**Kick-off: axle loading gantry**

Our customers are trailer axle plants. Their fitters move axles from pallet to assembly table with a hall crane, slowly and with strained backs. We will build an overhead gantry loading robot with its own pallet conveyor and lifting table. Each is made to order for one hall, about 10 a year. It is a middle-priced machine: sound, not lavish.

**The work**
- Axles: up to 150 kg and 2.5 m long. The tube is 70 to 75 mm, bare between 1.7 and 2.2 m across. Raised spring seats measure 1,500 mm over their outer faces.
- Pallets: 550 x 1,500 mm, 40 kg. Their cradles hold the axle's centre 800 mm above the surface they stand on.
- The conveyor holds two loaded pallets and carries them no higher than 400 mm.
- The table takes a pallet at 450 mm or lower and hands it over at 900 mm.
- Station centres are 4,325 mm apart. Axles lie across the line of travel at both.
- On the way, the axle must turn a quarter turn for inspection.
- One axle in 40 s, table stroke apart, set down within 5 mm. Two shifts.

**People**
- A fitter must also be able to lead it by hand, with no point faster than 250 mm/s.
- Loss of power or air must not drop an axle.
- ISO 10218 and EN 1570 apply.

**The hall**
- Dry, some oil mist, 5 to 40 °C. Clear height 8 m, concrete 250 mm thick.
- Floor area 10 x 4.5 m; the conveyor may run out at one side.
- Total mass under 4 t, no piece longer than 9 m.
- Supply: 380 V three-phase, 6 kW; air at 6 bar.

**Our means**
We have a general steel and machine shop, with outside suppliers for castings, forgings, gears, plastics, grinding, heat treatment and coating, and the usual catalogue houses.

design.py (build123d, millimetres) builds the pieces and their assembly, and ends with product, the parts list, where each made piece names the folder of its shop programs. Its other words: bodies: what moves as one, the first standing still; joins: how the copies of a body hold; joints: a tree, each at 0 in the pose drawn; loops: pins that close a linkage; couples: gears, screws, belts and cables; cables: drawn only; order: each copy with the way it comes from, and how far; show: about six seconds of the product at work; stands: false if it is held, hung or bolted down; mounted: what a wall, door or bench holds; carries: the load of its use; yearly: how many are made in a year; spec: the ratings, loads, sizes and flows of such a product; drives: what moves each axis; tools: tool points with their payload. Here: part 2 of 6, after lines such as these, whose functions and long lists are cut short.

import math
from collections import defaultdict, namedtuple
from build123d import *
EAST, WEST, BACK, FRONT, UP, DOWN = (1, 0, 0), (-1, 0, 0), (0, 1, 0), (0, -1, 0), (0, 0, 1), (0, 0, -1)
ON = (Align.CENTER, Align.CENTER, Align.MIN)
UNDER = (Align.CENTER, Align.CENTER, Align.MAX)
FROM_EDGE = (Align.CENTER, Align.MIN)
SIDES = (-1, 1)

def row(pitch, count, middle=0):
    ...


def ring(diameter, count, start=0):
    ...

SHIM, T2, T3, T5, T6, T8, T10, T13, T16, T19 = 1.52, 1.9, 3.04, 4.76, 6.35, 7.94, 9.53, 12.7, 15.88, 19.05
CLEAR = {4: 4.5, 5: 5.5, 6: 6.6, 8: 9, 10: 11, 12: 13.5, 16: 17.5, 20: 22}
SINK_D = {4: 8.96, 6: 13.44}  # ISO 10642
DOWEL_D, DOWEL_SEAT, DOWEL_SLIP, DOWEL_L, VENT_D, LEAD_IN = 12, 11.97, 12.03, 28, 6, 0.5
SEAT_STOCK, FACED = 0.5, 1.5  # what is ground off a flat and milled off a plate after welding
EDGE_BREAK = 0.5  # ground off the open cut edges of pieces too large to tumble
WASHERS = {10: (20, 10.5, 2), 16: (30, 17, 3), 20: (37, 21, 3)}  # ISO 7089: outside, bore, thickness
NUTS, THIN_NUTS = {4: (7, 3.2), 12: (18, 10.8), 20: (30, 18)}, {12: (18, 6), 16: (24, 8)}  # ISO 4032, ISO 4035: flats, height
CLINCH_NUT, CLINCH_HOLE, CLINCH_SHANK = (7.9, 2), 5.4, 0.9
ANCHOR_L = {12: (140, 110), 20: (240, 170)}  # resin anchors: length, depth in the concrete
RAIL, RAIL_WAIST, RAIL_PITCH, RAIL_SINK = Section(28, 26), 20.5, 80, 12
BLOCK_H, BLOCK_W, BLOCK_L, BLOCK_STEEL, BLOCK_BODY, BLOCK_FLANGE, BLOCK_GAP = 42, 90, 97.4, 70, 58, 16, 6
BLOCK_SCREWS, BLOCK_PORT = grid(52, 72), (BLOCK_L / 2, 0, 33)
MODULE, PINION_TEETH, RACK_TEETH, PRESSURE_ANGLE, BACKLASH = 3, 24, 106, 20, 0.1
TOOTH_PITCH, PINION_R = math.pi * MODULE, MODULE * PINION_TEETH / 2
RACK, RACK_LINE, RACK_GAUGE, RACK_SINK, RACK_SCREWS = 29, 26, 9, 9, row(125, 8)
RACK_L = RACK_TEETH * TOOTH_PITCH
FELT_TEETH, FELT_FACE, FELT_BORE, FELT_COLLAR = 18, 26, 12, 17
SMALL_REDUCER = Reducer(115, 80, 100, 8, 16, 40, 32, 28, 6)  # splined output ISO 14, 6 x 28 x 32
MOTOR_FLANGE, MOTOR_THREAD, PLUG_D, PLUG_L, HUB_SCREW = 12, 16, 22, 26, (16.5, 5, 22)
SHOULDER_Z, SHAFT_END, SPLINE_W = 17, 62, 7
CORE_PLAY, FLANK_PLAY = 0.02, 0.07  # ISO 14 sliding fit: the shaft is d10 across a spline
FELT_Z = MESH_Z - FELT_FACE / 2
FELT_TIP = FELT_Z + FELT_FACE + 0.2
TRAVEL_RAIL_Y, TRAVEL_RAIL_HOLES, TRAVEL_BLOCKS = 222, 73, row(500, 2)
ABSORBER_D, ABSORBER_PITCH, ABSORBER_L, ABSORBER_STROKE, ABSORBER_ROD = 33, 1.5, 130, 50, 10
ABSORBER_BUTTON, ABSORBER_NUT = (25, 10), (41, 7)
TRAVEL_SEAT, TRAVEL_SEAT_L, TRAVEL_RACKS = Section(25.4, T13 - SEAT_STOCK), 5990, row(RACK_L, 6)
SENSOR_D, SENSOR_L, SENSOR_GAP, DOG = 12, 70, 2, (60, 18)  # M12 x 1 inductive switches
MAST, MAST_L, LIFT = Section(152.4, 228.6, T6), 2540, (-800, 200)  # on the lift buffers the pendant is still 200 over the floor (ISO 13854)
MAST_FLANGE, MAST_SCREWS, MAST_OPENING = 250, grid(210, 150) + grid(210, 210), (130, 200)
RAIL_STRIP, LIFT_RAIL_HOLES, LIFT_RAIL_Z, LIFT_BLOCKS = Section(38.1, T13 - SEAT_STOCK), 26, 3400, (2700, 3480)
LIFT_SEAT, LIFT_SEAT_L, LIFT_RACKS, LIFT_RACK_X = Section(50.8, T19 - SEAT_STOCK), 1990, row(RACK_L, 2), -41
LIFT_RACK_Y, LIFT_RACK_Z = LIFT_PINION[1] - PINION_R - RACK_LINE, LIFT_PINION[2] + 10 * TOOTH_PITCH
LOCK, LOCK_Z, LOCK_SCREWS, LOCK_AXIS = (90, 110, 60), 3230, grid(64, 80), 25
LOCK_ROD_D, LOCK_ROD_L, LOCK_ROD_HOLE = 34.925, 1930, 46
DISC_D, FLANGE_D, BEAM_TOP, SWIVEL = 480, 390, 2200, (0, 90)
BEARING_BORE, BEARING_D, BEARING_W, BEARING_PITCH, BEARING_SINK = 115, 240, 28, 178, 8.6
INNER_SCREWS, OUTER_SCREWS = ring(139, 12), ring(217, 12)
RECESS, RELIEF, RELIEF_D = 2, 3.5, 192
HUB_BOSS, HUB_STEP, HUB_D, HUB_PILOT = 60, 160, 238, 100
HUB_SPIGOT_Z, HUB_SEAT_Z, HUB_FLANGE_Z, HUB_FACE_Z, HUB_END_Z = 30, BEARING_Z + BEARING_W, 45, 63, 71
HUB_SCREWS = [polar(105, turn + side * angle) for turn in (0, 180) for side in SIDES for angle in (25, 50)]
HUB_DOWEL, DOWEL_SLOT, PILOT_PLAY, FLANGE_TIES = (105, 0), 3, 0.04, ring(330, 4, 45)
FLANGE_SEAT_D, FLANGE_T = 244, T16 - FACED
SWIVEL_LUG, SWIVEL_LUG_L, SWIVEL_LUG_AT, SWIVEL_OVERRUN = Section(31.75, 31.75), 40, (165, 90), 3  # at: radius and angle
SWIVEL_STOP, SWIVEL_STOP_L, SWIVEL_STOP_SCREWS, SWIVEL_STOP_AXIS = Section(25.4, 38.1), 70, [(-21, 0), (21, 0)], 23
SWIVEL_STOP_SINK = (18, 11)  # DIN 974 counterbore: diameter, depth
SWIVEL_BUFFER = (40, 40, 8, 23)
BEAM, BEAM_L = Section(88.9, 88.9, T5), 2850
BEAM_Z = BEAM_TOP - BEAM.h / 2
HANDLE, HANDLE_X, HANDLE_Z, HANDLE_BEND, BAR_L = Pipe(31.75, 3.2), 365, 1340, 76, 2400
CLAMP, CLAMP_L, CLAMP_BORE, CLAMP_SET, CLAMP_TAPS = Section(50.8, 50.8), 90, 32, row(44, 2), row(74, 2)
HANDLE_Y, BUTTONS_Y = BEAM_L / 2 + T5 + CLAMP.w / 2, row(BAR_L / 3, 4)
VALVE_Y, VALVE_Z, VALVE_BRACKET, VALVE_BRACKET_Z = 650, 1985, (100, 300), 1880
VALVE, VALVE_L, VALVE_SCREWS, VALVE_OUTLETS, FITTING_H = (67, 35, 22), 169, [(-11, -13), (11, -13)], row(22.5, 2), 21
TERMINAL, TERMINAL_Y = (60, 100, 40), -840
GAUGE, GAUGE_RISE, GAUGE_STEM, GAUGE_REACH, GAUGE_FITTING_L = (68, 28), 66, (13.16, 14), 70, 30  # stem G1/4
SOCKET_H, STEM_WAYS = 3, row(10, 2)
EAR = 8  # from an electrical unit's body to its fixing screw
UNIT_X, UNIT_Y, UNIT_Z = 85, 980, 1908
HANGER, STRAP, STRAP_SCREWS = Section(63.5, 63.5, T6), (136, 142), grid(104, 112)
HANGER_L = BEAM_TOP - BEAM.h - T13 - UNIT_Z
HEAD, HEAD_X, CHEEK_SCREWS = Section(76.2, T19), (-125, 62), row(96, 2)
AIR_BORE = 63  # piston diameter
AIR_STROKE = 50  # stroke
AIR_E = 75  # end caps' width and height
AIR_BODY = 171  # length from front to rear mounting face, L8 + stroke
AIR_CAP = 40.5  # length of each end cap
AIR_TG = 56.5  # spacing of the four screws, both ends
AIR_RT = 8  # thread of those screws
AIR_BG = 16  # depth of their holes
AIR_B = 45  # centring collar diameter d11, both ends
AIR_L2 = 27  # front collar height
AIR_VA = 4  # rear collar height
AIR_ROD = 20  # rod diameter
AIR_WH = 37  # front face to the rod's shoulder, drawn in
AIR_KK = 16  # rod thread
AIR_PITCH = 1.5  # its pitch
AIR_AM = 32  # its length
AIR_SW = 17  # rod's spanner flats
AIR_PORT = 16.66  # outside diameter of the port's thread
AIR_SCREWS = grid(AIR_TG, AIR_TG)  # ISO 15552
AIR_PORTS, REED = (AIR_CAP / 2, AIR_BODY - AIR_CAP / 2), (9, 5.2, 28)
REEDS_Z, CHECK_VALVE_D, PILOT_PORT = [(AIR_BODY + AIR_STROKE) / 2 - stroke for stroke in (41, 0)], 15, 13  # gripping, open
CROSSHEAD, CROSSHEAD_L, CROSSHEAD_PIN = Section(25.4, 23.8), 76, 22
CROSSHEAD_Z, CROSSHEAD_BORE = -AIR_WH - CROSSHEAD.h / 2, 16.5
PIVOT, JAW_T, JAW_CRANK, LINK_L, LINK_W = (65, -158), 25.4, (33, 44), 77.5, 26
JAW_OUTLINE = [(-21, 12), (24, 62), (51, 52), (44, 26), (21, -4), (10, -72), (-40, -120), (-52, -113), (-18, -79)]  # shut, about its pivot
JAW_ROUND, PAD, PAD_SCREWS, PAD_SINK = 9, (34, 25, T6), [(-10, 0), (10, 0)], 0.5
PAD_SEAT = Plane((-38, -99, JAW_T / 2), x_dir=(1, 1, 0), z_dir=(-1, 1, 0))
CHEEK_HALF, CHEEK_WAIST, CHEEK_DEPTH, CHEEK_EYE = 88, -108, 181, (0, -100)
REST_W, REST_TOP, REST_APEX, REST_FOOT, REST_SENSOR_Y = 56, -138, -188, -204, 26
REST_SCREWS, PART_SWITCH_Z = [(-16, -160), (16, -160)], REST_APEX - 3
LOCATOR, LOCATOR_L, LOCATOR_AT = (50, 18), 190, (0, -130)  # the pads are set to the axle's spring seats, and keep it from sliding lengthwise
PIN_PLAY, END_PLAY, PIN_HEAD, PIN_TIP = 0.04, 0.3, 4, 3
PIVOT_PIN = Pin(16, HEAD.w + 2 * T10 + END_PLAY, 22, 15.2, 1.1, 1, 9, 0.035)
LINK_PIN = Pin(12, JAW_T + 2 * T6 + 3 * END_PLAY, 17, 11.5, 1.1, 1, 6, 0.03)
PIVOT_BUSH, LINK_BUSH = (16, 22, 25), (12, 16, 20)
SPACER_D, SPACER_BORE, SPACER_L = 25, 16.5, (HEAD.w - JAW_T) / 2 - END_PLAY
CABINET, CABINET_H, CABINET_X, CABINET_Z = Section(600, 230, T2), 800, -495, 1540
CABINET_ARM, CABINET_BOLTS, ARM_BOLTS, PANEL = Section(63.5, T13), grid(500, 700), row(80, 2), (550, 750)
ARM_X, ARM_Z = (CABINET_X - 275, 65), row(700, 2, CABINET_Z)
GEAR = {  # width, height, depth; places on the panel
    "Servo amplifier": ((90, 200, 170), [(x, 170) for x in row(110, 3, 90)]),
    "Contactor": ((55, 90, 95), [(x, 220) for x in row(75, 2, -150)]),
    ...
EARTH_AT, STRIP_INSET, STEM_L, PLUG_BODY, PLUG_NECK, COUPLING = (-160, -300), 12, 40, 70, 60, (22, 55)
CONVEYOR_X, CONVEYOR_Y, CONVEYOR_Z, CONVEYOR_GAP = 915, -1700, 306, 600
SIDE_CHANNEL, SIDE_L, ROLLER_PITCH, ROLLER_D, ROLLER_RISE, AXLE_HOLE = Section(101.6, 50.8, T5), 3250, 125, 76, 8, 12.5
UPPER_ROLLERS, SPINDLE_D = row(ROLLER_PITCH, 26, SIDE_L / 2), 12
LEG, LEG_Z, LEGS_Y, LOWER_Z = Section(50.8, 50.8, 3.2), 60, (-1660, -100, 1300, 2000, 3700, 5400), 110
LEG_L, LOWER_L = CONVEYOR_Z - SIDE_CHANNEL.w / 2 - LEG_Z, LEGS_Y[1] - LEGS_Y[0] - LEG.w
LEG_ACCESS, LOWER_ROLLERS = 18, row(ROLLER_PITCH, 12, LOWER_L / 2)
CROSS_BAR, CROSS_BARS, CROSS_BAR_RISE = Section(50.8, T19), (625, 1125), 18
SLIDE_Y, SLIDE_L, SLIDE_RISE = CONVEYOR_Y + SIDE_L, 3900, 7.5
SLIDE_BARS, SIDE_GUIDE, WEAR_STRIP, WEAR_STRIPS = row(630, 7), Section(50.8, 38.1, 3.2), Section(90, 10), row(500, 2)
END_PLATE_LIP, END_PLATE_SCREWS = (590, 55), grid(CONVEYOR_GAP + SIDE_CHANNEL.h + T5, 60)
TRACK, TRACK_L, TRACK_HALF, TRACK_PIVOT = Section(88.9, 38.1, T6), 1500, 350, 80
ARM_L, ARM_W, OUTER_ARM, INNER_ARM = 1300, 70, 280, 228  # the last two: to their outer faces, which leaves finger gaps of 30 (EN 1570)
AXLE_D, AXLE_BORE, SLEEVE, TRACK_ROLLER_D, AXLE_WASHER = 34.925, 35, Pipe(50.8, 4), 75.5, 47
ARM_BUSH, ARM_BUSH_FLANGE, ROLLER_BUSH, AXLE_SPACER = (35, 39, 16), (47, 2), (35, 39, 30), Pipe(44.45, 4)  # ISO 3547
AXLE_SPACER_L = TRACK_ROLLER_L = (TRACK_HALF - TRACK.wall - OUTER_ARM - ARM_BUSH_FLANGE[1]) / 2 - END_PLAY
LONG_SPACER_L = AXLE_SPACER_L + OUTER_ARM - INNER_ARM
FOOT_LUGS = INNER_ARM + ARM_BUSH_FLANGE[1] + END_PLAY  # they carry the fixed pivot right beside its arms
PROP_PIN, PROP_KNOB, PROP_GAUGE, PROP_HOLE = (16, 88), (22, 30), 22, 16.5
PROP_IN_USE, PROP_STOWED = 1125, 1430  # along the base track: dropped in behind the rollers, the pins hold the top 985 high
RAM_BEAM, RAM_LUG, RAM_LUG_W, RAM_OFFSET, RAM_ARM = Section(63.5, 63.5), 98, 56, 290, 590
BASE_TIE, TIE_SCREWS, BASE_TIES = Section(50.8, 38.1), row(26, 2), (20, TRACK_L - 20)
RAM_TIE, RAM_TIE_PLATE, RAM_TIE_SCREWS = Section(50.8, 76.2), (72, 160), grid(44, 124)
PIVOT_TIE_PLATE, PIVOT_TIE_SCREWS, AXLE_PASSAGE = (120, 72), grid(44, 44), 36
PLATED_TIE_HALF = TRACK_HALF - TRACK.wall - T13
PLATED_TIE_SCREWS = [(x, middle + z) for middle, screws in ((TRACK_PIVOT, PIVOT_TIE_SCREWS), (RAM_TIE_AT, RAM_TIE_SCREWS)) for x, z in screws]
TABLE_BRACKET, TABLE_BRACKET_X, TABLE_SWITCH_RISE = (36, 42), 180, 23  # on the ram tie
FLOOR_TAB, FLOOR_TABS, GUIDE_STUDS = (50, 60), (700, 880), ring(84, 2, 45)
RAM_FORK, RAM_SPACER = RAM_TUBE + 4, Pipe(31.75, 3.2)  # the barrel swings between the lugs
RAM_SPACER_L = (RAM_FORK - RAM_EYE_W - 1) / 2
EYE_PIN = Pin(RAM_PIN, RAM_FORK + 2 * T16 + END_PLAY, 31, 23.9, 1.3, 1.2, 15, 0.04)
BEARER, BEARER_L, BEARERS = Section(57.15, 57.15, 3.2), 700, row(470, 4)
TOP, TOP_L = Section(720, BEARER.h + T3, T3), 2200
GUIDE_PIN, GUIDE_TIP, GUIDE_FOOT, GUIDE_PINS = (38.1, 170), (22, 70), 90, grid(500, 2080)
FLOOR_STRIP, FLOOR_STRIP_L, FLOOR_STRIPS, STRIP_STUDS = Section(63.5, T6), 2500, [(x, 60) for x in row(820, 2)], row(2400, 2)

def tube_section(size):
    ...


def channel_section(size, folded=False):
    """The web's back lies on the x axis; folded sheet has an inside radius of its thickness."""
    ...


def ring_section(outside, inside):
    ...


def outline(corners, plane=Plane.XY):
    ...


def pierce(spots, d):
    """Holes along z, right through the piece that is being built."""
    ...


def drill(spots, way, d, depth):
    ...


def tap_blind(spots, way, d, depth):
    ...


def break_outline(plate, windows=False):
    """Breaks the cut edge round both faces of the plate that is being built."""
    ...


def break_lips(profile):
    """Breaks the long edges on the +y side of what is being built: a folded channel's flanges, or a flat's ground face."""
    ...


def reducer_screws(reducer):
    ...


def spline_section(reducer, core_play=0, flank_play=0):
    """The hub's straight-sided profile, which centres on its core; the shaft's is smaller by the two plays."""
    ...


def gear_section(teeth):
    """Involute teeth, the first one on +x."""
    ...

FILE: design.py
def make_lift_rack_seat():
    with BuildPart() as part:
        Box(LIFT_SEAT.w, LIFT_SEAT.h, LIFT_SEAT_L)
        break_lips(part)
        gauge = LIFT_RACK_Y + RACK_GAUGE - (MAST.h + LIFT_SEAT.w) / 2
        drill([(gauge, LIFT_SEAT.h / 2, rack + z) for rack in LIFT_RACKS for z in RACK_SCREWS], FRONT, 8, LIFT_SEAT.h)
    return part.part


def make_lock_rod():
    with BuildPart() as part:
        Cylinder(LOCK_ROD_D / 2, LOCK_ROD_L, align=UNDER)
        tap_blind([(0, 0, 0)], DOWN, 12, 24)
    return part.part


def swivel_stops():
    """The two stops' places under the disc; the -y face of each looks at the lug."""
    (radius, angle), reach = SWIVEL_LUG_AT, SWIVEL_LUG.h / 2 + SWIVEL_BUFFER[1] + SWIVEL_STOP.w / 2
    return [
        Rot(0, 0, angle + limit + end * SWIVEL_OVERRUN) * Pos(radius, end * reach, T16) * Rot(0, 0, 90 - 90 * end) for end, limit in zip(SIDES, SWIVEL)
    ]


def make_swivel_stop():
    with BuildPart() as part:
        Box(SWIVEL_STOP_L, SWIVEL_STOP.w, SWIVEL_STOP.h, align=ON)
        pierce(SWIVEL_STOP_SCREWS, CLEAR[10])
        drill([(x, y, SWIVEL_STOP.h) for x, y in SWIVEL_STOP_SCREWS], DOWN, *SWIVEL_STOP_SINK)
        drill([(0, -SWIVEL_STOP.w / 2, SWIVEL_STOP_AXIS)], BACK, SWIVEL_BUFFER[2], SWIVEL_STOP.w)
    return part.part


def make_swivel_lug():
    with BuildPart() as part:
        Box(SWIVEL_LUG.w, SWIVEL_LUG.h, SWIVEL_LUG_L, align=UNDER)
    return part.part


def make_swivel_disc():
    with BuildPart() as part:
        Cylinder(DISC_D / 2, T16, align=ON)
        drill([(0, 0, T16)], DOWN, BEARING_D, RECESS)
        chamfer(part.edges().filter_by(GeomType.CIRCLE).group_by(Axis.Z)[-1].sort_by(SortBy.RADIUS)[0], LEAD_IN)
        drill([(0, 0, T16)], DOWN, RELIEF_D, RELIEF)
        break_outline(part)
        Hole(SMALL_REDUCER.pilot / 2)
        pierce(reducer_screws(SMALL_REDUCER), CLEAR[8])
        pierce([stop * Pos(spot) for stop in swivel_stops() for spot in SWIVEL_STOP_SCREWS], 10)
        pierce(OUTER_SCREWS, 8)
        pierce(MAST_SCREWS, 12)
    return part.part


def make_swivel_hub():
    with BuildPart() as part:
        bore, spigot, pilot = SMALL_REDUCER.core / 2, (BEARING_BORE - PILOT_PLAY) / 2, (HUB_PILOT - PILOT_PLAY) / 2
        profile = [
            (bore, SHOULDER_Z + LEAD_IN), (bore + LEAD_IN, SHOULDER_Z), (HUB_BOSS / 2, SHOULDER_Z), (HUB_BOSS / 2, HUB_SPIGOT_Z),
            (spigot - 1, HUB_SPIGOT_Z), (spigot, HUB_SPIGOT_Z + 1), (spigot, HUB_SEAT_Z), (HUB_STEP / 2, HUB_SEAT_Z),
            (HUB_STEP / 2, HUB_FLANGE_Z), (HUB_D / 2, HUB_FLANGE_Z), (HUB_D / 2, HUB_FACE_Z),
            (pilot, HUB_FACE_Z), (pilot, HUB_END_Z - 1), (pilot - 1, HUB_END_Z), (bore, HUB_END_Z),
        ]
        revolve(outline(profile, Plane.XZ), Axis.Z)
        extrude(spline_section(SMALL_REDUCER), HUB_END_Z, mode=Mode.SUBTRACT)
        pierce(INNER_SCREWS, CLEAR[8])
        pierce(HUB_SCREWS, 12)
        pierce([HUB_DOWEL], DOWEL_SEAT)
    return part.part


# ---------------------------------------------------------------- gripper


def make_gripper_flange():
    """Seat, pilot bore and dowel slot are cut in one set-up after welding; the pilot centres it and the dowel only clocks it."""
    with BuildPart() as part:
        with BuildSketch():
            add(ring_section(FLANGE_D, HUB_PILOT))
            with Locations(HUB_DOWEL):
                SlotCenterToCenter(DOWEL_SLOT, DOWEL_SLIP, mode=Mode.SUBTRACT)
        extrude(amount=T16)
        drill([(0, 0, 0)], UP, FLANGE_SEAT_D, FACED)
        chamfer(part.edges().filter_by(GeomType.CIRCLE).group_by(SortBy.RADIUS)[-3].sort_by(Axis.Z)[0], LEAD_IN)
        break_outline(part)
        pierce(INNER_SCREWS, 15)  # room for the heads of the hub's screws
        pierce(HUB_SCREWS, CLEAR[12])
        pierce(FLANGE_TIES, CLEAR[8])  # hold it on the mill
    return part.part


def make_gripper_beam():
    with BuildPart() as part:
        extrude(tube_section(BEAM), BEAM_L / 2, both=True)
        drill([(0, BEAM.h / 2, z) for z in row(TERMINAL[1] + 2 * EAR, 2, -TERMINAL_Y)], FRONT, 4, BEAM.wall)
    return part.part


def make_beam_cap():
    with BuildPart() as part:
        with BuildSketch():
            RectangleRounded(BEAM.w, BEAM.h, 2 * BEAM.wall)
        extrude(amount=T5)
        pierce([(0, -33)], VENT_D)
    return part.part


def make_valve_bracket():
    with BuildPart() as part:
        with BuildSketch():
            RectangleRounded(*VALVE_BRACKET, 6, align=FROM_EDGE)
        extrude(amount=T6)
        pierce([(side * y, VALVE_Z - VALVE_BRACKET_Z + x) for x, y in VALVE_SCREWS for side in SIDES], 4)
    return part.part


def make_beam_strap():
    with BuildPart() as part:
        with BuildSketch():
            RectangleRounded(*STRAP, 6)
        extrude(amount=T10)
        pierce(STRAP_SCREWS, CLEAR[10])
    return part.part


def make_hanger_plate():
    """The cylinder goes in through its notch."""
    with BuildPart() as part:
        with BuildSketch():
            RectangleRounded(*STRAP, 6)
            with Locations((UNIT_X, 0)):
                RectangleRounded(AIR_E + 4, AIR_E + 4, 6, mode=Mode.SUBTRACT)
        extrude(amount=T13)
        pierce(STRAP_SCREWS, 10)
    return part.part


def make_hanger():
    with BuildPart() as part:
        extrude(tube_section(HANGER), HANGER_L)
        drill([(HANGER.w / 2, 0, HANGER_L / 2)], WEST, VENT_D, HANGER.wall)
    return part.part


def make_clamp_head():
    with BuildPart() as part:
        with Locations((sum(HEAD_X) / 2, 0, 0)):
            Box(HEAD_X[1] - HEAD_X[0], HEAD.w, HEAD.h, align=UNDER)
        Hole(AIR_B / 2)
        chamfer(part.edges().filter_by(GeomType.CIRCLE).sort_by(Axis.Z)[-1], LEAD_IN)
        pierce(AIR_SCREWS, CLEAR[8])
        for side in SIDES:
            tap_blind([(x, side * HEAD.w / 2, -HEAD.h / 2) for x in CHEEK_SCREWS], (0, -side, 0), 8, 18)
    return part.part


def make_cheek():
    with BuildPart() as part:
        half = [(HEAD_X[1], 0), (HEAD_X[1], -40), (CHEEK_HALF, CHEEK_WAIST), (CHEEK_HALF, -CHEEK_DEPTH)]
        with BuildSketch() as plan:
            add(outline(half + [(-x, y) for x, y in half[::-1]]))
            fillet(plan.vertices(), 6)
        extrude(amount=T10)
        pierce([(x, -HEAD.h / 2) for x in CHEEK_SCREWS] + REST_SCREWS, CLEAR[8])
        pierce([(side * PIVOT[0], PIVOT[1]) for side in SIDES], PIVOT_PIN.d)
        pierce([CHEEK_EYE], 30)
        pierce([LOCATOR_AT], 12)
    return part.part


def make_crosshead():
    with BuildPart() as part:
        Box(CROSSHEAD_L, CROSSHEAD.w, CROSSHEAD.h)
        Hole(CROSSHEAD_BORE / 2)
        drill([(side * CROSSHEAD_PIN, -CROSSHEAD.w / 2, 0) for side in SIDES], BACK, LINK_BUSH[1], CROSSHEAD.w)
    return part.part


def make_jaw():
    with BuildPart() as part:
        with BuildSketch() as plan:
            add(outline(JAW_OUTLINE))
            fillet(plan.vertices().filter_by(lambda v: v.Y > -100), JAW_ROUND)
            fillet(plan.vertices().filter_by(lambda v: v.Y < -100), 4)
        extrude(amount=JAW_T)
        pierce([(0, 0)], PIVOT_BUSH[1])
        pierce([JAW_CRANK], LINK_BUSH[1])
        chamfer([wire.edge() for wire in part.faces().sort_by(Axis.Z)[-1].inner_wires()], LEAD_IN)
        tap_blind([PAD_SEAT.from_local_coords(spot) for spot in PAD_SCREWS], -PAD_SEAT.z_dir, 4, 8)
    return part.part


def make_vee_rest():
    """The jaws draw the part up against it; a switch in its crown sees the part."""
    with BuildPart() as part:
        with BuildSketch() as plan:
            add(outline([(-REST_W / 2, REST_TOP), (-REST_W / 2, REST_FOOT), (0, REST_APEX), (REST_W / 2, REST_FOOT), (REST_W / 2, REST_TOP)]))
            fillet(plan.vertices().filter_by(lambda v: abs(v.X) > 1), 3)
            fillet(plan.vertices().filter_by(lambda v: abs(v.X) < 1), 16)
        extrude(amount=HEAD.w)
        tap_blind([(x, y, 0) for x, y in REST_SCREWS], UP, 8, 23)
        tap_blind([(x, y, HEAD.w) for x, y in REST_SCREWS], DOWN, 8, 23)
        drill([(0, REST_TOP, HEAD.w / 2 - REST_SENSOR_Y)], FRONT, SENSOR_D, REST_TOP - REST_FOOT)
    return part.part


def make_jaw_pad():
    """Slick, so that the tube slides up it into the vee."""
    with BuildPart() as part:
        Box(*PAD, align=ON)
        with Locations(*[(x, y, PAD[2]) for x, y in PAD_SCREWS]):
            CounterSinkHole(CLEAR[4] / 2, SINK_D[4] / 2 + PAD_SINK, PAD[2], 90)
    return part.part


def make_jaw_link():
    with BuildPart() as part:
        with BuildSketch():
            SlotCenterPoint((LINK_L / 2, 0), (LINK_L, 0), LINK_W)
        extrude(amount=T6)
        pierce([(0, 0), (LINK_L, 0)], LINK_PIN.d)
    return part.part


def make_jaw_spacer():
    with BuildPart() as part:
        extrude(ring_section(SPACER_D, SPACER_BORE), SPACER_L)
    return part.part


def headed_pin(pin):
    """The head bears on z = 0, over a short press seat; the groove takes a DIN 471 circlip."""
    with BuildPart() as part:
        Cylinder((pin.d - PIN_PLAY) / 2, pin.grip + pin.slot + PIN_TIP, align=ON)
        chamfer(part.edges().sort_by(Axis.Z)[-1], 1)
        Cylinder((pin.d + pin.press) / 2, pin.seat, align=ON)
        Cylinder(pin.head / 2, PIN_HEAD, align=UNDER)
        extrude(Pos(0, 0, pin.grip) * ring_section(pin.head, pin.groove), pin.slot, mode=Mode.SUBTRACT)
    return part.part


def make_pivot_pin():
    return headed_pin(PIVOT_PIN)


def make_link_pin():
    return headed_pin(LINK_PIN)


def bent_tube(corners):
    with BuildPart() as part:
        with BuildLine() as path:
            FilletPolyline(*corners, radius=HANDLE_BEND)
        sweep(Plane(corners[0], z_dir=EAST) * ring_section(HANDLE.d, HANDLE.d - 2 * HANDLE.wall), path.line)
    return part.part


def end_arm_corners(side):
    drop = HANDLE_Z - BEAM_Z
    return [(-CLAMP_L / 2, 0, 0), (HANDLE_X, 0, 0), (HANDLE_X, 0, drop), (HANDLE_X, side * (BAR_L / 2 + 1 - HANDLE_Y), drop)]


def middle_arm_corners():
    return [(BEAM.w / 2 + 2, 0, 0), (HANDLE_X, 0, 0), (HANDLE_X, 0, HANDLE_Z + CLAMP.h / 2 - BEAM_Z)]


def make_near_handle_arm():
    return bent_tube(end_arm_corners(-1))


def make_far_handle_arm():
    return bent_tube(end_arm_corners(1))


def make_middle_handle_arm():
    return bent_tube(middle_arm_corners())


def make_handle_bar():
    with BuildPart() as part:
        extrude(ring_section(HANDLE.d, HANDLE.d - 2 * HANDLE.wall), BAR_L / 2, both=True)
    return part.part


def make_bar_clamp():
    """Two set screws in its +y face hold the tube; its -y face takes a button box, its +y face a bracket."""
    with BuildPart() as part:
        Box(CLAMP.w, CLAMP.h, CLAMP_L)
        Hole(CLAMP_BORE / 2)
        drill([(0, CLAMP.h / 2, z) for z in CLAMP_SET], FRONT, 8, CLAMP.h / 2)
        drill([(0, -CLAMP.h / 2, z) for z in CLAMP_TAPS], BACK, 4, CLAMP.h)
    return part.part


def make_gauge_bracket():
    with BuildPart() as part:
        with BuildSketch() as plan:
            Rectangle(30, CLAMP_L)
            Rectangle(GAUGE_REACH + 15, 30, align=(Align.MIN, Align.CENTER))
            fillet(plan.vertices(), 6)
        extrude(amount=T3)
        pierce([(0, y) for y in CLAMP_TAPS], CLEAR[4])
        pierce([(0, y) for y in CLAMP_SET], CLEAR[8])
        pierce([(GAUGE_REACH, 0)], CLEAR[12])
    return part.part


# ---------------------------------------------------------------- cabinet


def make_mounting_panel():
    with BuildPart() as part:
        with BuildSketch():
            RectangleRounded(*PANEL, 5)
        extrude(amount=T5)
        break_outline(part)
        pierce(CABINET_BOLTS, CLEAR[8])
        pierce([(x, ear) for size, spots in GEAR.values() for x, y in spots for ear in row(size[1] + 2 * EAR, 2, y)] + [EARTH_AT], 4)
    return part.part


def make_cabinet_arm():
    with BuildPart() as part:
        with Locations((0, 0, ARM_X[0])):
            Box(CABINET_ARM.w, CABINET_ARM.h, ARM_X[1] - ARM_X[0], align=ON)
        drill([(0, -T13 / 2, x) for x in ARM_BOLTS], BACK, CLEAR[8], T13)
        drill([(0, -T13 / 2, CABINET_X + x) for x, z in CABINET_BOLTS if z > 0], BACK, 8, T13)
    return part.part


# ---------------------------------------------------------------- roller conveyor


def make_conveyor_channel():
    with BuildPart() as part:
        extrude(channel_section(SIDE_CHANNEL), SIDE_L)
        drill([(ROLLER_RISE, 0, z) for z in UPPER_ROLLERS], BACK, AXLE_HOLE, SIDE_CHANNEL.wall)
        drill([(CROSS_BAR_RISE, 0, z) for bar in CROSS_BARS for z in (bar, SIDE_L - bar)], BACK, CLEAR[10], SIDE_CHANNEL.wall)
    return part.part


def make_slide_channel():
    with BuildPart() as part:
        extrude(channel_section(SIDE_CHANNEL), SLIDE_L / 2, both=True)
        drill([(SLIDE_RISE, 0, z) for z in SLIDE_BARS], BACK, CLEAR[10], SIDE_CHANNEL.wall)
    return part.part


def make_side_guide():
    with BuildPart() as part:
        extrude(tube_section(SIDE_GUIDE), SLIDE_L / 2, both=True)
    return part.part


def make_slide_bar():
    with BuildPart() as part:
        add(make_cross_bar())
        tap_blind([(CROSS_BAR.w / 2, 0, z) for z in WEAR_STRIPS], WEST, 6, 15)
    return part.part


def make_slide_deck():
    with BuildPart() as part:
        Box(SLIDE_L, CONVEYOR_GAP - 2, T3, align=ON)
        chamfer(part.edges().filter_by(Axis.Y), EDGE_BREAK)  # the channels cover its long edges
        pierce([(x, y) for x in SLIDE_BARS for y in WEAR_STRIPS], CLEAR[6])
    return part.part


def make_wear_strip():
    with BuildPart() as part:
        Box(SLIDE_L, WEAR_STRIP.w, WEAR_STRIP.h, align=ON)
        with Locations(*[(x, 0, WEAR_STRIP.h) for x in SLIDE_BARS]):
            CounterSinkHole(CLEAR[6] / 2, SINK_D[6] / 2, WEAR_STRIP.h, 90)
    return part.part


def make_conveyor_leg():
    with BuildPart() as part:
        extrude(tube_section(LEG), LEG_L)
        drill([(-LEG.w / 2, 0, LOWER_Z - LEG_Z)], EAST, CLEAR[10], LEG.wall)
        drill([(LEG.w / 2, 0, LOWER_Z - LEG_Z)], WEST, LEG_ACCESS, LEG.wall)
    return part.part


def make_leg_plate():
    with BuildPart() as part:
        with BuildSketch():
            RectangleRounded(LEG.w, LEG.h, 2 * LEG.wall)
        extrude(amount=T13)
        Hole(6)
    return part.part


def make_lower_rail():
    with BuildPart() as part:
        extrude(tube_section(LEG), LOWER_L)
        drill([(LEG.w / 2, 0, z) for z in LOWER_ROLLERS], WEST, AXLE_HOLE, LEG.wall)
    return part.part


def make_cross_bar():
    with BuildPart() as part:
        Box(CROSS_BAR.w, CROSS_BAR.h, CONVEYOR_GAP)
        for side in SIDES:
            tap_blind([(0, 0, side * CONVEYOR_GAP / 2)], (0, 0, -side), 10, 25)
    return part.part


def make_conveyor_end_plate():
    with BuildPart() as part:
        with BuildSketch() as plan:
            Rectangle(CONVEYOR_GAP + 2 * SIDE_CHANNEL.h, SIDE_CHANNEL.w)
            Rectangle(END_PLATE_LIP[0], SIDE_CHANNEL.w / 2 + END_PLATE_LIP[1], align=FROM_EDGE)
            fillet(plan.vertices(), 3)
        extrude(amount=T6)
        break_outline(part)
        pierce(END_PLATE_SCREWS, CLEAR[8])
    return part.part


def make_channel_end():
    """Welded into the channel's end; the end plate is screwed to it."""
    with BuildPart() as part:
        Box(SIDE_CHANNEL.h - T5, SIDE_CHANNEL.w - 2 * T5 - 0.2, T10, align=ON)
        pierce([(0, y) for x, y in END_PLATE_SCREWS if x > 0], 8)
    return part.part


# ---------------------------------------------------------------- scissor table


def make_top_track():
    with BuildPart() as part:
        extrude(channel_section(TRACK), TRACK_L)
        drill([(0, 0, TRACK_PIVOT)], BACK, AXLE_BORE, TRACK.wall)
    return part.part


def make_base_track():
    with BuildPart() as part:
        add(make_top_track())
        drill([(x, 0, BASE_TIES[1]) for x in TIE_SCREWS], BACK, CLEAR[10], TRACK.wall)
        drill([(x, 0, z) for x, z in PLATED_TIE_SCREWS], BACK, CLEAR[10], TRACK.wall)
        drill([(-TRACK.w / 2, PROP_GAUGE, z) for z in (PROP_IN_USE, PROP_STOWED)], EAST, PROP_HOLE, TRACK.w)
    return part.part


def make_prop_pin():
    """The mechanical block for work under the raised top (EN 1570)."""
    with BuildPart() as part:
        Cylinder(PROP_PIN[0] / 2, PROP_PIN[1], align=ON)
        chamfer(part.edges().sort_by(Axis.Z)[-1], 1)
        Cylinder(PROP_KNOB[0] / 2, PROP_KNOB[1], align=UNDER)
    return part.part


def make_floor_tab():
    with BuildPart() as part:
        Box(*FLOOR_TAB, T6, align=ON)
        Hole(CLEAR[12] / 2)
    return part.part


def make_ram_tie():
    with BuildPart() as part:
        Box(RAM_TIE.w, RAM_TIE.h, 2 * PLATED_TIE_HALF)
    return part.part


def make_ram_tie_plate():
    with BuildPart() as part:
        with BuildSketch():
            RectangleRounded(*RAM_TIE_PLATE, 4)
        extrude(amount=T13)
        pierce(RAM_TIE_SCREWS, 10)
    return part.part


def make_table_switch_bracket():
    """Its switch sees the inner arm while the top is down."""
    with BuildPart() as part:
        Box(*TABLE_BRACKET, T6, align=(*FROM_EDGE, Align.MIN))
        pierce([(0, TABLE_SWITCH_RISE)], SENSOR_D)
    return part.part


def make_pivot_tie():
    with BuildPart() as part:
        Box(BASE_TIE.w, BASE_TIE.h, 2 * PLATED_TIE_HALF)
    return part.part


def make_pivot_tie_plate():
    """The foot axle goes in through its origin; the screws stand round that axis, so that the pivot's pull doesn't twist them."""
    with BuildPart() as part:
        with BuildSketch():
            with Locations((-TRACK_PIVOT, 0)):
                RectangleRounded(*PIVOT_TIE_PLATE, 4, align=(Align.MIN, Align.CENTER))
        extrude(amount=T13)
        Hole(AXLE_PASSAGE / 2)
        pierce(PIVOT_TIE_SCREWS, 10)
    return part.part


def make_base_tie():
    with BuildPart() as part:
        half = TRACK_HALF - TRACK.wall
        Box(BASE_TIE.w, BASE_TIE.h, 2 * half)
        for side in SIDES:
            tap_blind([(x, 0, side * half) for x in TIE_SCREWS], (0, 0, -side), 10, 22)
    return part.part


def scissor_arm():
    """The bushes' seats are drilled and ground in line through the welded pair."""
    with BuildPart() as part:
        with BuildSketch():
            SlotCenterToCenter(ARM_L, ARM_W)
        extrude(amount=T19)
        break_outline(part)
        pierce([(x, 0) for x in row(ARM_L / 2, 3)], ARM_BUSH[1])
        chamfer([wire.edge() for wire in part.faces().sort_by(Axis.Z)[-1].inner_wires()], LEAD_IN)
    return part.part


def make_inner_arm():
    return scissor_arm()


def make_outer_arm():
    return scissor_arm()


def pipe(size, length, both=False):
    with BuildPart() as part:
        extrude(ring_section(size.d, size.d - 2 * size.wall), length, both=both)
    return part.part


def make_outer_sleeve():
    """Welded between two arms, it stands clear of the axle inside it."""
    return pipe(SLEEVE, OUTER_ARM - T19, both=True)


def make_inner_sleeve():
    return pipe(SLEEVE, INNER_ARM - T19, both=True)


def tapped_axle(half):
    with BuildPart() as part:
        Cylinder(AXLE_D / 2, 2 * half)
        for side in SIDES:
            tap_blind([(0, 0, side * half)], (0, 0, -side), 10, 23)
    return part.part


def make_pivot_axle():
    return tapped_axle(TRACK_HALF)


def make_foot_axle():
    return tapped_axle(FOOT_LUGS + T16)


def make_centre_axle():
    return tapped_axle(OUTER_ARM + ARM_BUSH_FLANGE[1] + END_PLAY / 2)


def make_roller_axle():
    with BuildPart() as part:
        Cylinder(AXLE_D / 2, 2 * (TRACK_HALF - TRACK.wall - END_PLAY))
    return part.part


def make_axle_washer():
    with BuildPart() as part:
        extrude(ring_section(AXLE_WASHER, CLEAR[10]), T5)
    return part.part


def make_track_roller():
    with BuildPart() as part:
        extrude(ring_section(TRACK_ROLLER_D, ROLLER_BUSH[1]), TRACK_ROLLER_L)
        chamfer(part.edges().filter_by(GeomType.CIRCLE).group_by(SortBy.RADIUS)[-1], 1)
        chamfer(part.edges().filter_by(GeomType.CIRCLE).group_by(SortBy.RADIUS)[0].sort_by(Axis.Z)[-1], LEAD_IN)
    return part.part


def make_axle_spacer():
    return pipe(AXLE_SPACER, AXLE_SPACER_L)


def make_long_spacer():
    return pipe(AXLE_SPACER, LONG_SPACER_L)


def make_ram_tube():
    """The cross member that the ram pushes on: solid bar, so that each lug bears on its whole root"""
    with BuildPart() as part:
        Box(RAM_BEAM.w, RAM_BEAM.h, 2 * (INNER_ARM - T19))
    return part.part


def pivot_lug(width, root, bore):
    """The pin lies at its origin, the welded root toward -x."""
    with BuildPart() as part:
        with BuildSketch():
            Circle(width / 2)
            Rectangle(root, width, align=(Align.MAX, Align.CENTER))
        extrude(amount=T16)
        Hole(bore / 2)
    return part.part


def make_ram_lug():
    return pivot_lug(RAM_LUG_W, RAM_LUG, EYE_PIN.d)


def make_foot_lug():
    return pivot_lug(ARM_W, TRACK_PIVOT - BASE_TIES[0] - BASE_TIE.h / 2, AXLE_BORE)


def make_ram_spacer():
    return pipe(RAM_SPACER, RAM_SPACER_L)


def make_ram_pin():
    return headed_pin(EYE_PIN)


def make_top_bearer():
    with BuildPart() as part:
        extrude(tube_section(BEARER), BEARER_L / 2, both=True)
    return part.part


def make_table_top():
    with BuildPart() as part:
        extrude(channel_section(TOP, folded=True), TOP_L / 2, both=True)
        break_lips(part)
    return part.part


def make_table_end():
    """Its inner face is welded to the top, which leaves only the lower edge open on that side."""
    with BuildPart() as part:
        with BuildSketch():
            RectangleRounded(TOP.w, TOP.h, 2 * T3, align=FROM_EDGE)
        extrude(amount=T3)
        chamfer(part.edges().group_by(Axis.Z)[-1], EDGE_BREAK)
        extrude(outline([(TOP.h - EDGE_BREAK, 0), (TOP.h, 0), (TOP.h, EDGE_BREAK)], Plane.YZ), TOP.w / 2, both=True, mode=Mode.SUBTRACT)
    return part.part


def make_floor_strip():
    with BuildPart() as part:
        Box(FLOOR_STRIP.w, FLOOR_STRIP.h, FLOOR_STRIP_L)
        drill([(0, FLOOR_STRIP.h / 2, z) for z in STRIP_STUDS], FRONT, CLEAR[12], FLOOR_STRIP.h)
    return part.part


def make_guide_pin():
    with BuildPart() as part:
        Cylinder(GUIDE_TIP[0] / 2, GUIDE_PIN[1], align=ON)
        chamfer(part.edges().sort_by(Axis.Z)[-1], 3)
        Cylinder(GUIDE_PIN[0] / 2, GUIDE_PIN[1] - GUIDE_TIP[1], align=ON)
    return part.part


def make_guide_foot():
    with BuildPart() as part:
        with BuildSketch():
            RectangleRounded(GUIDE_FOOT, GUIDE_FOOT, 8)
        extrude(amount=T13)
        pierce(GUIDE_STUDS, CLEAR[12])
    return part.part


# ---------------------------------------------------------------- bought: fasteners

CAP_HEADS = {4: (7, 3), 5: (8.5, 4), 6: (10, 5), 8: (13, 6), 10: (16, 8), 12: (18, 10)}  # ISO 4762: head, key
HEX_HEADS = {8: (13, 5.3), 12: (18, 7.5), 16: (24, 10)}  # ISO 4017: flats, height
SUNK_KEYS = {4: 2.5, 6: 4}


def hexagon(flats, z=0):
    with BuildSketch(Plane.XY.offset(z)) as section:
        RegularPolygon(flats / 2, 6, major_radius=False)
    return section.sketch


def make_cap_screw(d, length):
    with BuildPart() as part:
        head, key = CAP_HEADS[d]
        Cylinder(head / 2, d, align=ON)
        Cylinder(d / 2, length, align=UNDER)
        extrude(hexagon(key, d), -0.55 * d, mode=Mode.SUBTRACT)
    return part.part


def make_bolt(d, length):
    with BuildPart() as part:
        flats, height = HEX_HEADS[d]
        extrude(hexagon(flats), height)
        Cylinder(d / 2, length, align=UNDER)
    return part.part


def make_sunk_screw(d, length):
    with BuildPart() as part:
        Cylinder(d / 2, length, align=UNDER)
        Cone(d / 2, SINK_D[d] / 2, (SINK_D[d] - d) / 2, align=UNDER)
        extrude(hexagon(SUNK_KEYS[d]), -0.4 * d, mode=Mode.SUBTRACT)
    return part.part


def make_set_screw(d, length):
    with BuildPart() as part:
        Cylinder(d / 2, length, align=UNDER)
        extrude(hexagon(d / 2), -d / 2, mode=Mode.SUBTRACT)
    return part.part


def make_anchor_stud(d):
    with BuildPart() as part:
        length, depth = ANCHOR_L[d]
        Cylinder(d / 2, length - depth, align=UNDER)  # it is bought in its full length; what lies in the concrete isn't drawn
    return part.part


def make_washer(d):
    with BuildPart() as part:
        outside, bore, thickness = WASHERS[d]
        extrude(ring_section(outside, bore), thickness)
    return part.part


def make_nut(d, sizes=NUTS):
    with BuildPart() as part:
        flats, height = sizes[d]
        extrude(hexagon(flats), height)
        Hole(d / 2)
    return part.part


def make_clinch_nut():
    with BuildPart() as part:
        Cylinder(CLINCH_NUT[0] / 2, CLINCH_NUT[1], align=ON)
        Cylinder(CLINCH_HOLE / 2, CLINCH_SHANK, align=UNDER)
        Hole(2)
    return part.part


def make_dowel():
    with BuildPart() as part:
        Cylinder(DOWEL_D / 2, DOWEL_L, align=ON)
        chamfer(part.edges().filter_by(GeomType.CIRCLE), 1.2)
    return part.part


def make_tube_plug():
    with BuildPart() as part:
        Cylinder(HANDLE.d / 2, 4, align=ON)
        fillet(part.edges().sort_by(Axis.Z)[-1], 2)
        Cylinder(HANDLE.d / 2 - HANDLE.wall + 0.3, 12, align=UNDER)
    return part.part


def circlip(pin):
    # Drawn as a plain open ring, without its lugs
    with BuildPart() as part:
        extrude(ring_section(1.25 * pin.d, pin.groove), pin.clip)
        Box(3.3, pin.d, pin.clip, align=(*FROM_EDGE, Align.MIN), mode=Mode.SUBTRACT)
    return part.part


def make_pivot_circlip():
    return circlip(PIVOT_PIN)


def make_link_circlip():
    return circlip(LINK_PIN)


def make_ram_circlip():
    return circlip(EYE_PIN)


def plain_bush(bore, outside, length):
    with BuildPart() as part:
        extrude(ring_section(outside, bore), length)
        chamfer(part.edges().filter_by(GeomType.CIRCLE), 0.4)
    return part.part


def make_pivot_bush():
    return plain_bush(*PIVOT_BUSH)


def make_link_bush():
    return plain_bush(*LINK_BUSH)

def make_arm_bush():
    """The flange seats on z = 0."""
    with BuildPart() as part:
        (bore, outside, length), (flange, wall) = ARM_BUSH, ARM_BUSH_FLANGE
        extrude(ring_section(outside, bore), wall - length)
        chamfer(part.edges().group_by(Axis.Z)[0], 0.4)
        extrude(ring_section(flange, bore), wall)
    return part.part


def make_roller_bush():
    return plain_bush(*ROLLER_BUSH)


def make_buffer(size):
    with BuildPart() as part:
        d, height, screw, stud = size
        Cylinder(d / 2, height, align=ON)
        fillet(part.edges().sort_by(Axis.Z)[-1], d / 10)
        Cylinder(screw / 2, stud, align=UNDER)
    return part.part


def make_shock_absorber():
    with BuildPart() as part:
        Cylinder(ABSORBER_D / 2, ABSORBER_L, align=UNDER)
        chamfer(part.edges().filter_by(GeomType.CIRCLE), 1)
        drill([(0, 0, 0)], DOWN, ABSORBER_ROD, ABSORBER_STROKE + 25)
    return part.part


def make_absorber_rod():
    with BuildPart() as part:
        with Locations((0, 0, ABSORBER_STROKE)):
            Cylinder(ABSORBER_BUTTON[0] / 2, ABSORBER_BUTTON[1], align=ON)
            Cylinder(ABSORBER_ROD / 2, ABSORBER_STROKE + 25, align=UNDER)
        fillet(part.edges().sort_by(Axis.Z)[-1], 2)
    return part.part


def make_absorber_nut():
    return make_nut(ABSORBER_D, {ABSORBER_D: ABSORBER_NUT})


def make_locator_pad():
    with BuildPart() as part:
        Cylinder(6, LOCATOR_L, align=ON)
        with Locations((0, 0, LOCATOR_L)):
            Cone(12, LOCATOR[0] / 2, LOCATOR[1], align=UNDER)
            Cylinder(LOCATOR[0] / 2, 6, align=UNDER)
        extrude(hexagon(17, LOCATOR_L - LOCATOR[1]), -10)
    return part.part


# ---------------------------------------------------------------- bought: guides and drives


def rail_section(play=0):
    w, waist, h = RAIL.w / 2 + play, RAIL_WAIST / 2 + play, RAIL.h
    half = [(w, 0), (w, 0.45 * h), (waist, 0.58 * h), (waist, 0.68 * h), (w, 0.8 * h), (w, 0.95 * h + play), (w - 0.05 * h, h + play)]
    return outline(half + [(-y, z) for y, z in half[::-1]], Plane.YZ)


def profile_rail(holes):
    # A butt-jointed set of lengths is drawn as one rail
    with BuildPart() as part:
        extrude(rail_section(), RAIL_PITCH * holes / 2, both=True)
        with Locations(*[(x, 0, RAIL.h) for x in row(RAIL_PITCH, holes)]):
            CounterBoreHole(CLEAR[8] / 2, 7, RAIL_SINK, RAIL.h)
    return part.part


def make_travel_rail():
    return profile_rail(TRAVEL_RAIL_HOLES)


def make_lift_rail():
    return profile_rail(LIFT_RAIL_HOLES)


def make_guide_block():
    with BuildPart() as part:
        with Locations((0, 0, BLOCK_H)):
            Box(BLOCK_STEEL, BLOCK_BODY, BLOCK_H - BLOCK_GAP, align=UNDER)
            Box(BLOCK_STEEL, BLOCK_W, BLOCK_FLANGE, align=UNDER)
        with Locations((0, 0, BLOCK_GAP)):
            Box(BLOCK_L, BLOCK_BODY - 2, BLOCK_H - BLOCK_GAP - 2, align=ON)  # end caps with wipers
        extrude(rail_section(0.05), BLOCK_L, both=True, mode=Mode.SUBTRACT)
        pierce(BLOCK_SCREWS, 10)
        sockets("Guide block", part.part)
    return part.part


def rack_screws(segments):
    return [(middle + x, RACK_GAUGE) for middle in segments for x in RACK_SCREWS]


def rack_set(segments):
    """The back lies on the x axis and the teeth point to +y."""
    # The matched segments, which butt in a tooth gap, are drawn as one rack
    lean, root = math.tan(math.radians(PRESSURE_ANGLE)), RACK_LINE - 1.25 * MODULE
    foot, crest, end = TOOTH_PITCH / 4 + 1.25 * MODULE * lean, TOOTH_PITCH / 4 - MODULE * lean, len(segments) * RACK_L / 2
    tooth = ((-foot, root), (-crest, RACK), (crest, RACK), (foot, root))
    teeth = [(middle + x, y) for middle in row(TOOTH_PITCH, len(segments) * RACK_TEETH) for x, y in tooth]
    with BuildPart() as part:
        extrude(outline([(-end, 0), (-end, root), *teeth, (end, root), (end, 0)]), RACK)
        with Locations(*[(x, y, RACK) for x, y in rack_screws(segments)]):
            CounterBoreHole(CLEAR[8] / 2, 7, RACK_SINK, RACK)
    return part.part


def make_travel_rack():
    return rack_set(TRAVEL_RACKS)


def make_lift_rack():
    return rack_set(LIFT_RACKS)


def make_felt_pinion():
    with BuildPart() as part:
        extrude(gear_section(FELT_TEETH), FELT_FACE)
        Hole(FELT_BORE / 2)
    return part.part


def make_felt_axle():
    """Grease comes in at its hexagon and leaves inside the felt."""
    with BuildPart() as part:
        Cylinder(5, 12, align=UNDER)
        extrude(hexagon(FELT_COLLAR), FELT_Z - T16 - 0.2)
        Cylinder(FELT_BORE / 2 - 0.05, FELT_TIP - T16, align=ON)
        drill([(0, 0, FELT_TIP - T16)], DOWN, 6, 13)
        drill([(0, FELT_COLLAR / 2, 8)], FRONT, 4, 6)
    return part.part


def make_felt_washer():
    with BuildPart() as part:
        extrude(ring_section(24, CLEAR[6]), 2)
    return part.part


def motor_section(motor, z):
    with BuildSketch(Plane.XY.offset(z)) as section:
        RegularPolygon(motor.frame / 2 - 2, 8, major_radius=False, rotation=22.5)
    return section.sketch


def motor_plugs(motor):
    """The mouths of the power and the encoder plug, from the motor's flange."""
    return [(0, motor.frame / 2 + PLUG_L, z) for z in (20 - motor.stator, -motor.stator - motor.brake - motor.encoder / 2)]


def make_servo_stator(motor):
    with BuildPart() as part:
        with BuildSketch():
            RectangleRounded(motor.frame, motor.frame, 8)
        extrude(amount=-MOTOR_FLANGE)
        pierce(ring(motor.circle, 4, 45), CLEAR[motor.screw])
        extrude(motor_section(motor, 0), -motor.stator)
        Cylinder((motor.pilot - PILOT_PLAY) / 2, 4, align=ON)
        with Locations(Plane(motor_plugs(motor)[0], z_dir=FRONT)):
            Cylinder(PLUG_D / 2, PLUG_L + 4, align=ON)
        drill(motor_plugs(motor)[:1], FRONT, 11.5, SOCKET_H)
        drill([(0, 0, -20)], DOWN, 0.55 * motor.frame + 1, motor.stator - 35)
        Hole(motor.shaft / 2 + 0.03)
    return part.part


def make_servo_rotor(motor):
    with BuildPart() as part:
        Cylinder(motor.shaft / 2, motor.adapter - 10, align=ON)
        Cylinder(motor.shaft / 2, motor.stator + motor.brake + 12, align=UNDER)
        with Locations((0, 0, -20.2)):
            Cylinder(0.55 * motor.frame / 2, motor.stator - 35.4, align=UNDER)  # magnets
        with Locations((0, 0, -motor.stator - 6.2)):
            Cylinder(0.35 * motor.frame, 7.6, align=UNDER)  # brake disc
        with Locations((0, 0, -motor.stator - motor.brake - 10)):
            Cylinder(20, 2, align=UNDER)  # code disc
    return part.part


def make_servo_brake(motor):
    with BuildPart() as part:
        extrude(motor_section(motor, -motor.stator), -motor.brake)
        drill([(0, 0, -motor.stator - 6)], DOWN, 0.7 * motor.frame + 2, 8)
        Hole(motor.shaft / 2 + 1)
    return part.part


def make_servo_encoder(motor):
    front = -motor.stator - motor.brake
    with BuildPart() as part:
        with Locations((0, 0, front)):
            Cylinder(motor.frame / 2 - 6, motor.encoder, align=UNDER)
        fillet(part.edges().sort_by(Axis.Z)[0], 2.5)
        with Locations(Plane(motor_plugs(motor)[1], z_dir=FRONT)):
            Cylinder(PLUG_D / 2 - 2, PLUG_L + 9, align=ON)
        drill(motor_plugs(motor)[1:], FRONT, 8.5, SOCKET_H)
        drill([(0, 0, front)], DOWN, 46, motor.encoder - 8)
    return part.part


def hub_screw(motor):
    return (*HUB_SCREW[:2], HUB_SCREW[2] - motor.gears - motor.adapter)


def make_reducer_housing(motor):
    rear, size = -motor.gears - motor.adapter, motor.reducer
    with BuildPart() as part:
        Cylinder(size.d / 2, motor.gears, align=UNDER)
        Cylinder((size.pilot - PILOT_PLAY) / 2, 8, align=ON)
        with BuildSketch(Plane.XY.offset(rear)):
            RectangleRounded(motor.frame, motor.frame, 8)
        extrude(amount=motor.adapter)
        drill([(0, 0, rear)], UP, motor.pilot, 5)
        drill([(0, 0, rear)], UP, 50, motor.adapter)
        drill([(0, 0, -25)], DOWN, size.d - 27, motor.gears - 35)  # gear room
        Hole(size.shoulder / 2 + 0.03)
        drill([hub_screw(motor)], BACK, 11, motor.frame)  # for the key that tightens the clamping hub
        drill([(x, y, 0) for x, y in reducer_screws(size)], DOWN, size.screw, size.thread)
        drill([(x, y, rear) for x, y in ring(motor.circle, 4, 45)], UP, motor.screw, MOTOR_THREAD)
    return part.part


def make_reducer_input(motor):
    """The sun shaft with its slit clamping hub."""
    mouth = 8 - motor.gears - motor.adapter
    with BuildPart() as part:
        with Locations((0, 0, mouth)):
            Cylinder(23, motor.adapter - 8.2, align=ON)
            Cylinder(motor.reducer.shoulder / 2, motor.adapter + 1.8, align=ON)
            Cylinder(9, motor.adapter + 30, align=ON)
            Box(23, 1.5, 24, align=(Align.MIN, Align.CENTER, Align.MIN), mode=Mode.SUBTRACT)
        drill([(0, 0, mouth)], UP, motor.shaft, motor.adapter - 16)
        drill([hub_screw(motor)], BACK, 9.5, 20)
        drill([hub_screw(motor)], FRONT, CLEAR[5], HUB_SCREW[1])
        drill([hub_screw(motor)], FRONT, 5, 30)
    return part.part


def make_reducer_output(motor):
    """The planet carrier with its splined shaft."""
    size = motor.reducer
    with BuildPart() as part:
        Cylinder((size.shaft - 0.3) / 2, SHAFT_END, align=ON)
        chamfer(part.edges().sort_by(Axis.Z)[-1], 1)
        extrude(spline_section(size, CORE_PLAY, FLANK_PLAY), SHAFT_END, mode=Mode.INTERSECT)
        with Locations((0, 0, -25.2)):
            Cylinder(size.shoulder / 2, SHOULDER_Z + 25.2, align=ON)
            Cylinder((size.d - 29) / 2, motor.gears - 35.4, align=UNDER)
        drill([(0, 0, -motor.gears)], UP, 19, 39)
        drill([(0, 0, SHAFT_END)], DOWN, 12, 28)
    return part.part


def make_swivel_outer_ring():
    with BuildPart() as part:
        race, middle = BEARING_PITCH / 2 + 0.1, BEARING_W / 2
        revolve(
            outline(
                [
                    (race, 0),
                    (BEARING_D / 2, 0),
                    (BEARING_D / 2, BEARING_W),
                    (race, BEARING_W),
                    (race, middle + 8),
                    (race + 8, middle),
                    (race, middle - 8),
                ],
                Plane.XZ,
            ),
            Axis.Z,
        )
        chamfer(part.edges().filter_by(GeomType.CIRCLE).group_by(SortBy.RADIUS)[-1], LEAD_IN)
        with Locations(*[(x, y, BEARING_W) for x, y in OUTER_SCREWS]):
            CounterBoreHole(CLEAR[8] / 2, 7, BEARING_SINK)
    return part.part


def make_swivel_inner_ring():
    with BuildPart() as part:
        # The crossed rollers are drawn as a ridge on this ring
        race, middle = BEARING_PITCH / 2 - 0.1, BEARING_W / 2
        revolve(
            outline(
                [
                    (BEARING_BORE / 2, 0),
                    (race, 0),
                    (race, middle - 8.1),
                    (race + 8.1, middle),
                    (race, middle + 8.1),
                    (race, BEARING_W),
                    (BEARING_BORE / 2, BEARING_W),
                ],
                Plane.XZ,
            ),
            Axis.Z,
        )
        chamfer(part.edges().filter_by(GeomType.CIRCLE).group_by(SortBy.RADIUS)[0], 1.4)
        pierce(INNER_SCREWS, 8)
    return part.part


def make_mast_lock():
    with BuildPart() as part:
        Box(*LOCK, align=ON)
        chamfer(part.edges().filter_by(Axis.Y).group_by(Axis.Z)[-1], 4)
        drill([(0, -LOCK[1] / 2, LOCK_AXIS)], BACK, LOCK_ROD_D + 0.4, LOCK[1])
        pierce(LOCK_SCREWS, CLEAR[8])
        sockets("Mast lock", part.part)
    return part.part


# ---------------------------------------------------------------- bought: air and oil


def make_clamp_cylinder():
    with BuildPart() as body:
        with Locations((0, 0, -AIR_CAP / 2), (0, 0, AIR_CAP / 2 - AIR_BODY)):
            Box(AIR_E, AIR_E, AIR_CAP)
        fillet(body.edges().filter_by(Axis.Z), AIR_E * 0.1)
        with BuildSketch(Plane.XY.offset(-AIR_CAP)):
            RectangleRounded(AIR_E - 3, AIR_E - 3, AIR_E * 0.12)
            with PolarLocations(AIR_E / 2 - 1.5, 4):
                Rectangle(6, 5.2, mode=Mode.SUBTRACT)  # sensor slots, narrow at the mouth
            with PolarLocations(AIR_E / 2 - 4, 4):
                Rectangle(1.6, 7.5, mode=Mode.SUBTRACT)
        extrude(amount=2 * AIR_CAP - AIR_BODY)
        with Locations((0, 0, AIR_L2 / 2)):
            Cylinder(AIR_B / 2, AIR_L2)
        with Locations((0, 0, -AIR_BODY - AIR_VA / 2)):
            Cylinder(AIR_B / 2, AIR_VA)
        with Locations((0, 0, -AIR_BODY / 2)):
            Cylinder(AIR_BORE / 2, AIR_BODY - 2 * AIR_CAP, mode=Mode.SUBTRACT)
        with Locations((0, 0, AIR_L2 - AIR_CAP)):
            Cylinder(AIR_ROD / 2 + 0.1, 2 * AIR_CAP, mode=Mode.SUBTRACT)
        for z in (0, -AIR_BODY):
            with Locations((0, 0, z)):
                with GridLocations(AIR_TG, AIR_TG, 2, 2):
                    Cylinder(AIR_RT / 2, 2 * AIR_BG, mode=Mode.SUBTRACT)
        for z in (-AIR_CAP / 2, AIR_CAP / 2 - AIR_BODY):
            with Locations(Location((0, AIR_E / 2, z), (90, 0, 0))):
                Cylinder(AIR_PORT / 2, 20, mode=Mode.SUBTRACT)
            with Locations(Location((AIR_E * 0.3, AIR_E / 2, z), (90, 0, 0))):
                Cylinder(3, 3, mode=Mode.SUBTRACT)  # cushion screw, sunk
                Cylinder(2.2, 1.6)
    return body.part


def make_piston_rod():
    with BuildPart() as rod:
        with Locations((0, 0, -AIR_BODY + AIR_CAP + 0.1)):
            Cylinder(AIR_BORE / 2 - 0.1, AIR_BODY - 2 * AIR_CAP - AIR_STROKE - 0.2, align=(Align.CENTER, Align.CENTER, Align.MIN))  # piston
            Cylinder(AIR_ROD / 2, AIR_BODY - AIR_CAP + AIR_WH - 0.1, align=(Align.CENTER, Align.CENTER, Align.MIN))
        flat = min(7, AIR_WH - AIR_L2 - 0.5)
        with Locations((AIR_SW, 0, AIR_WH - flat / 2), (-AIR_SW, 0, AIR_WH - flat / 2)):
            Box(AIR_SW, AIR_ROD, flat, mode=Mode.SUBTRACT)  # spanner flats
        with Locations((0, 0, AIR_WH + AIR_AM / 2)):
            Cylinder(AIR_KK / 2, AIR_AM)
        chamfer(rod.edges().group_by(Axis.Z)[-1], AIR_PITCH * 0.7)
    return rod.part


def make_check_valve_fitting():
    with BuildPart() as part:
        extrude(hexagon(20), 6)
        Cylinder(CHECK_VALVE_D / 2, FITTING_H, align=ON)
        Cylinder(AIR_PORT / 2, 8, align=UNDER)
        sockets("Check valve fitting", part.part)
        Hole(3)
    return part.part


def make_reed_switch():
    with BuildPart() as part:
        Box(*REED, align=(Align.MIN, Align.CENTER, Align.CENTER))
    return part.part
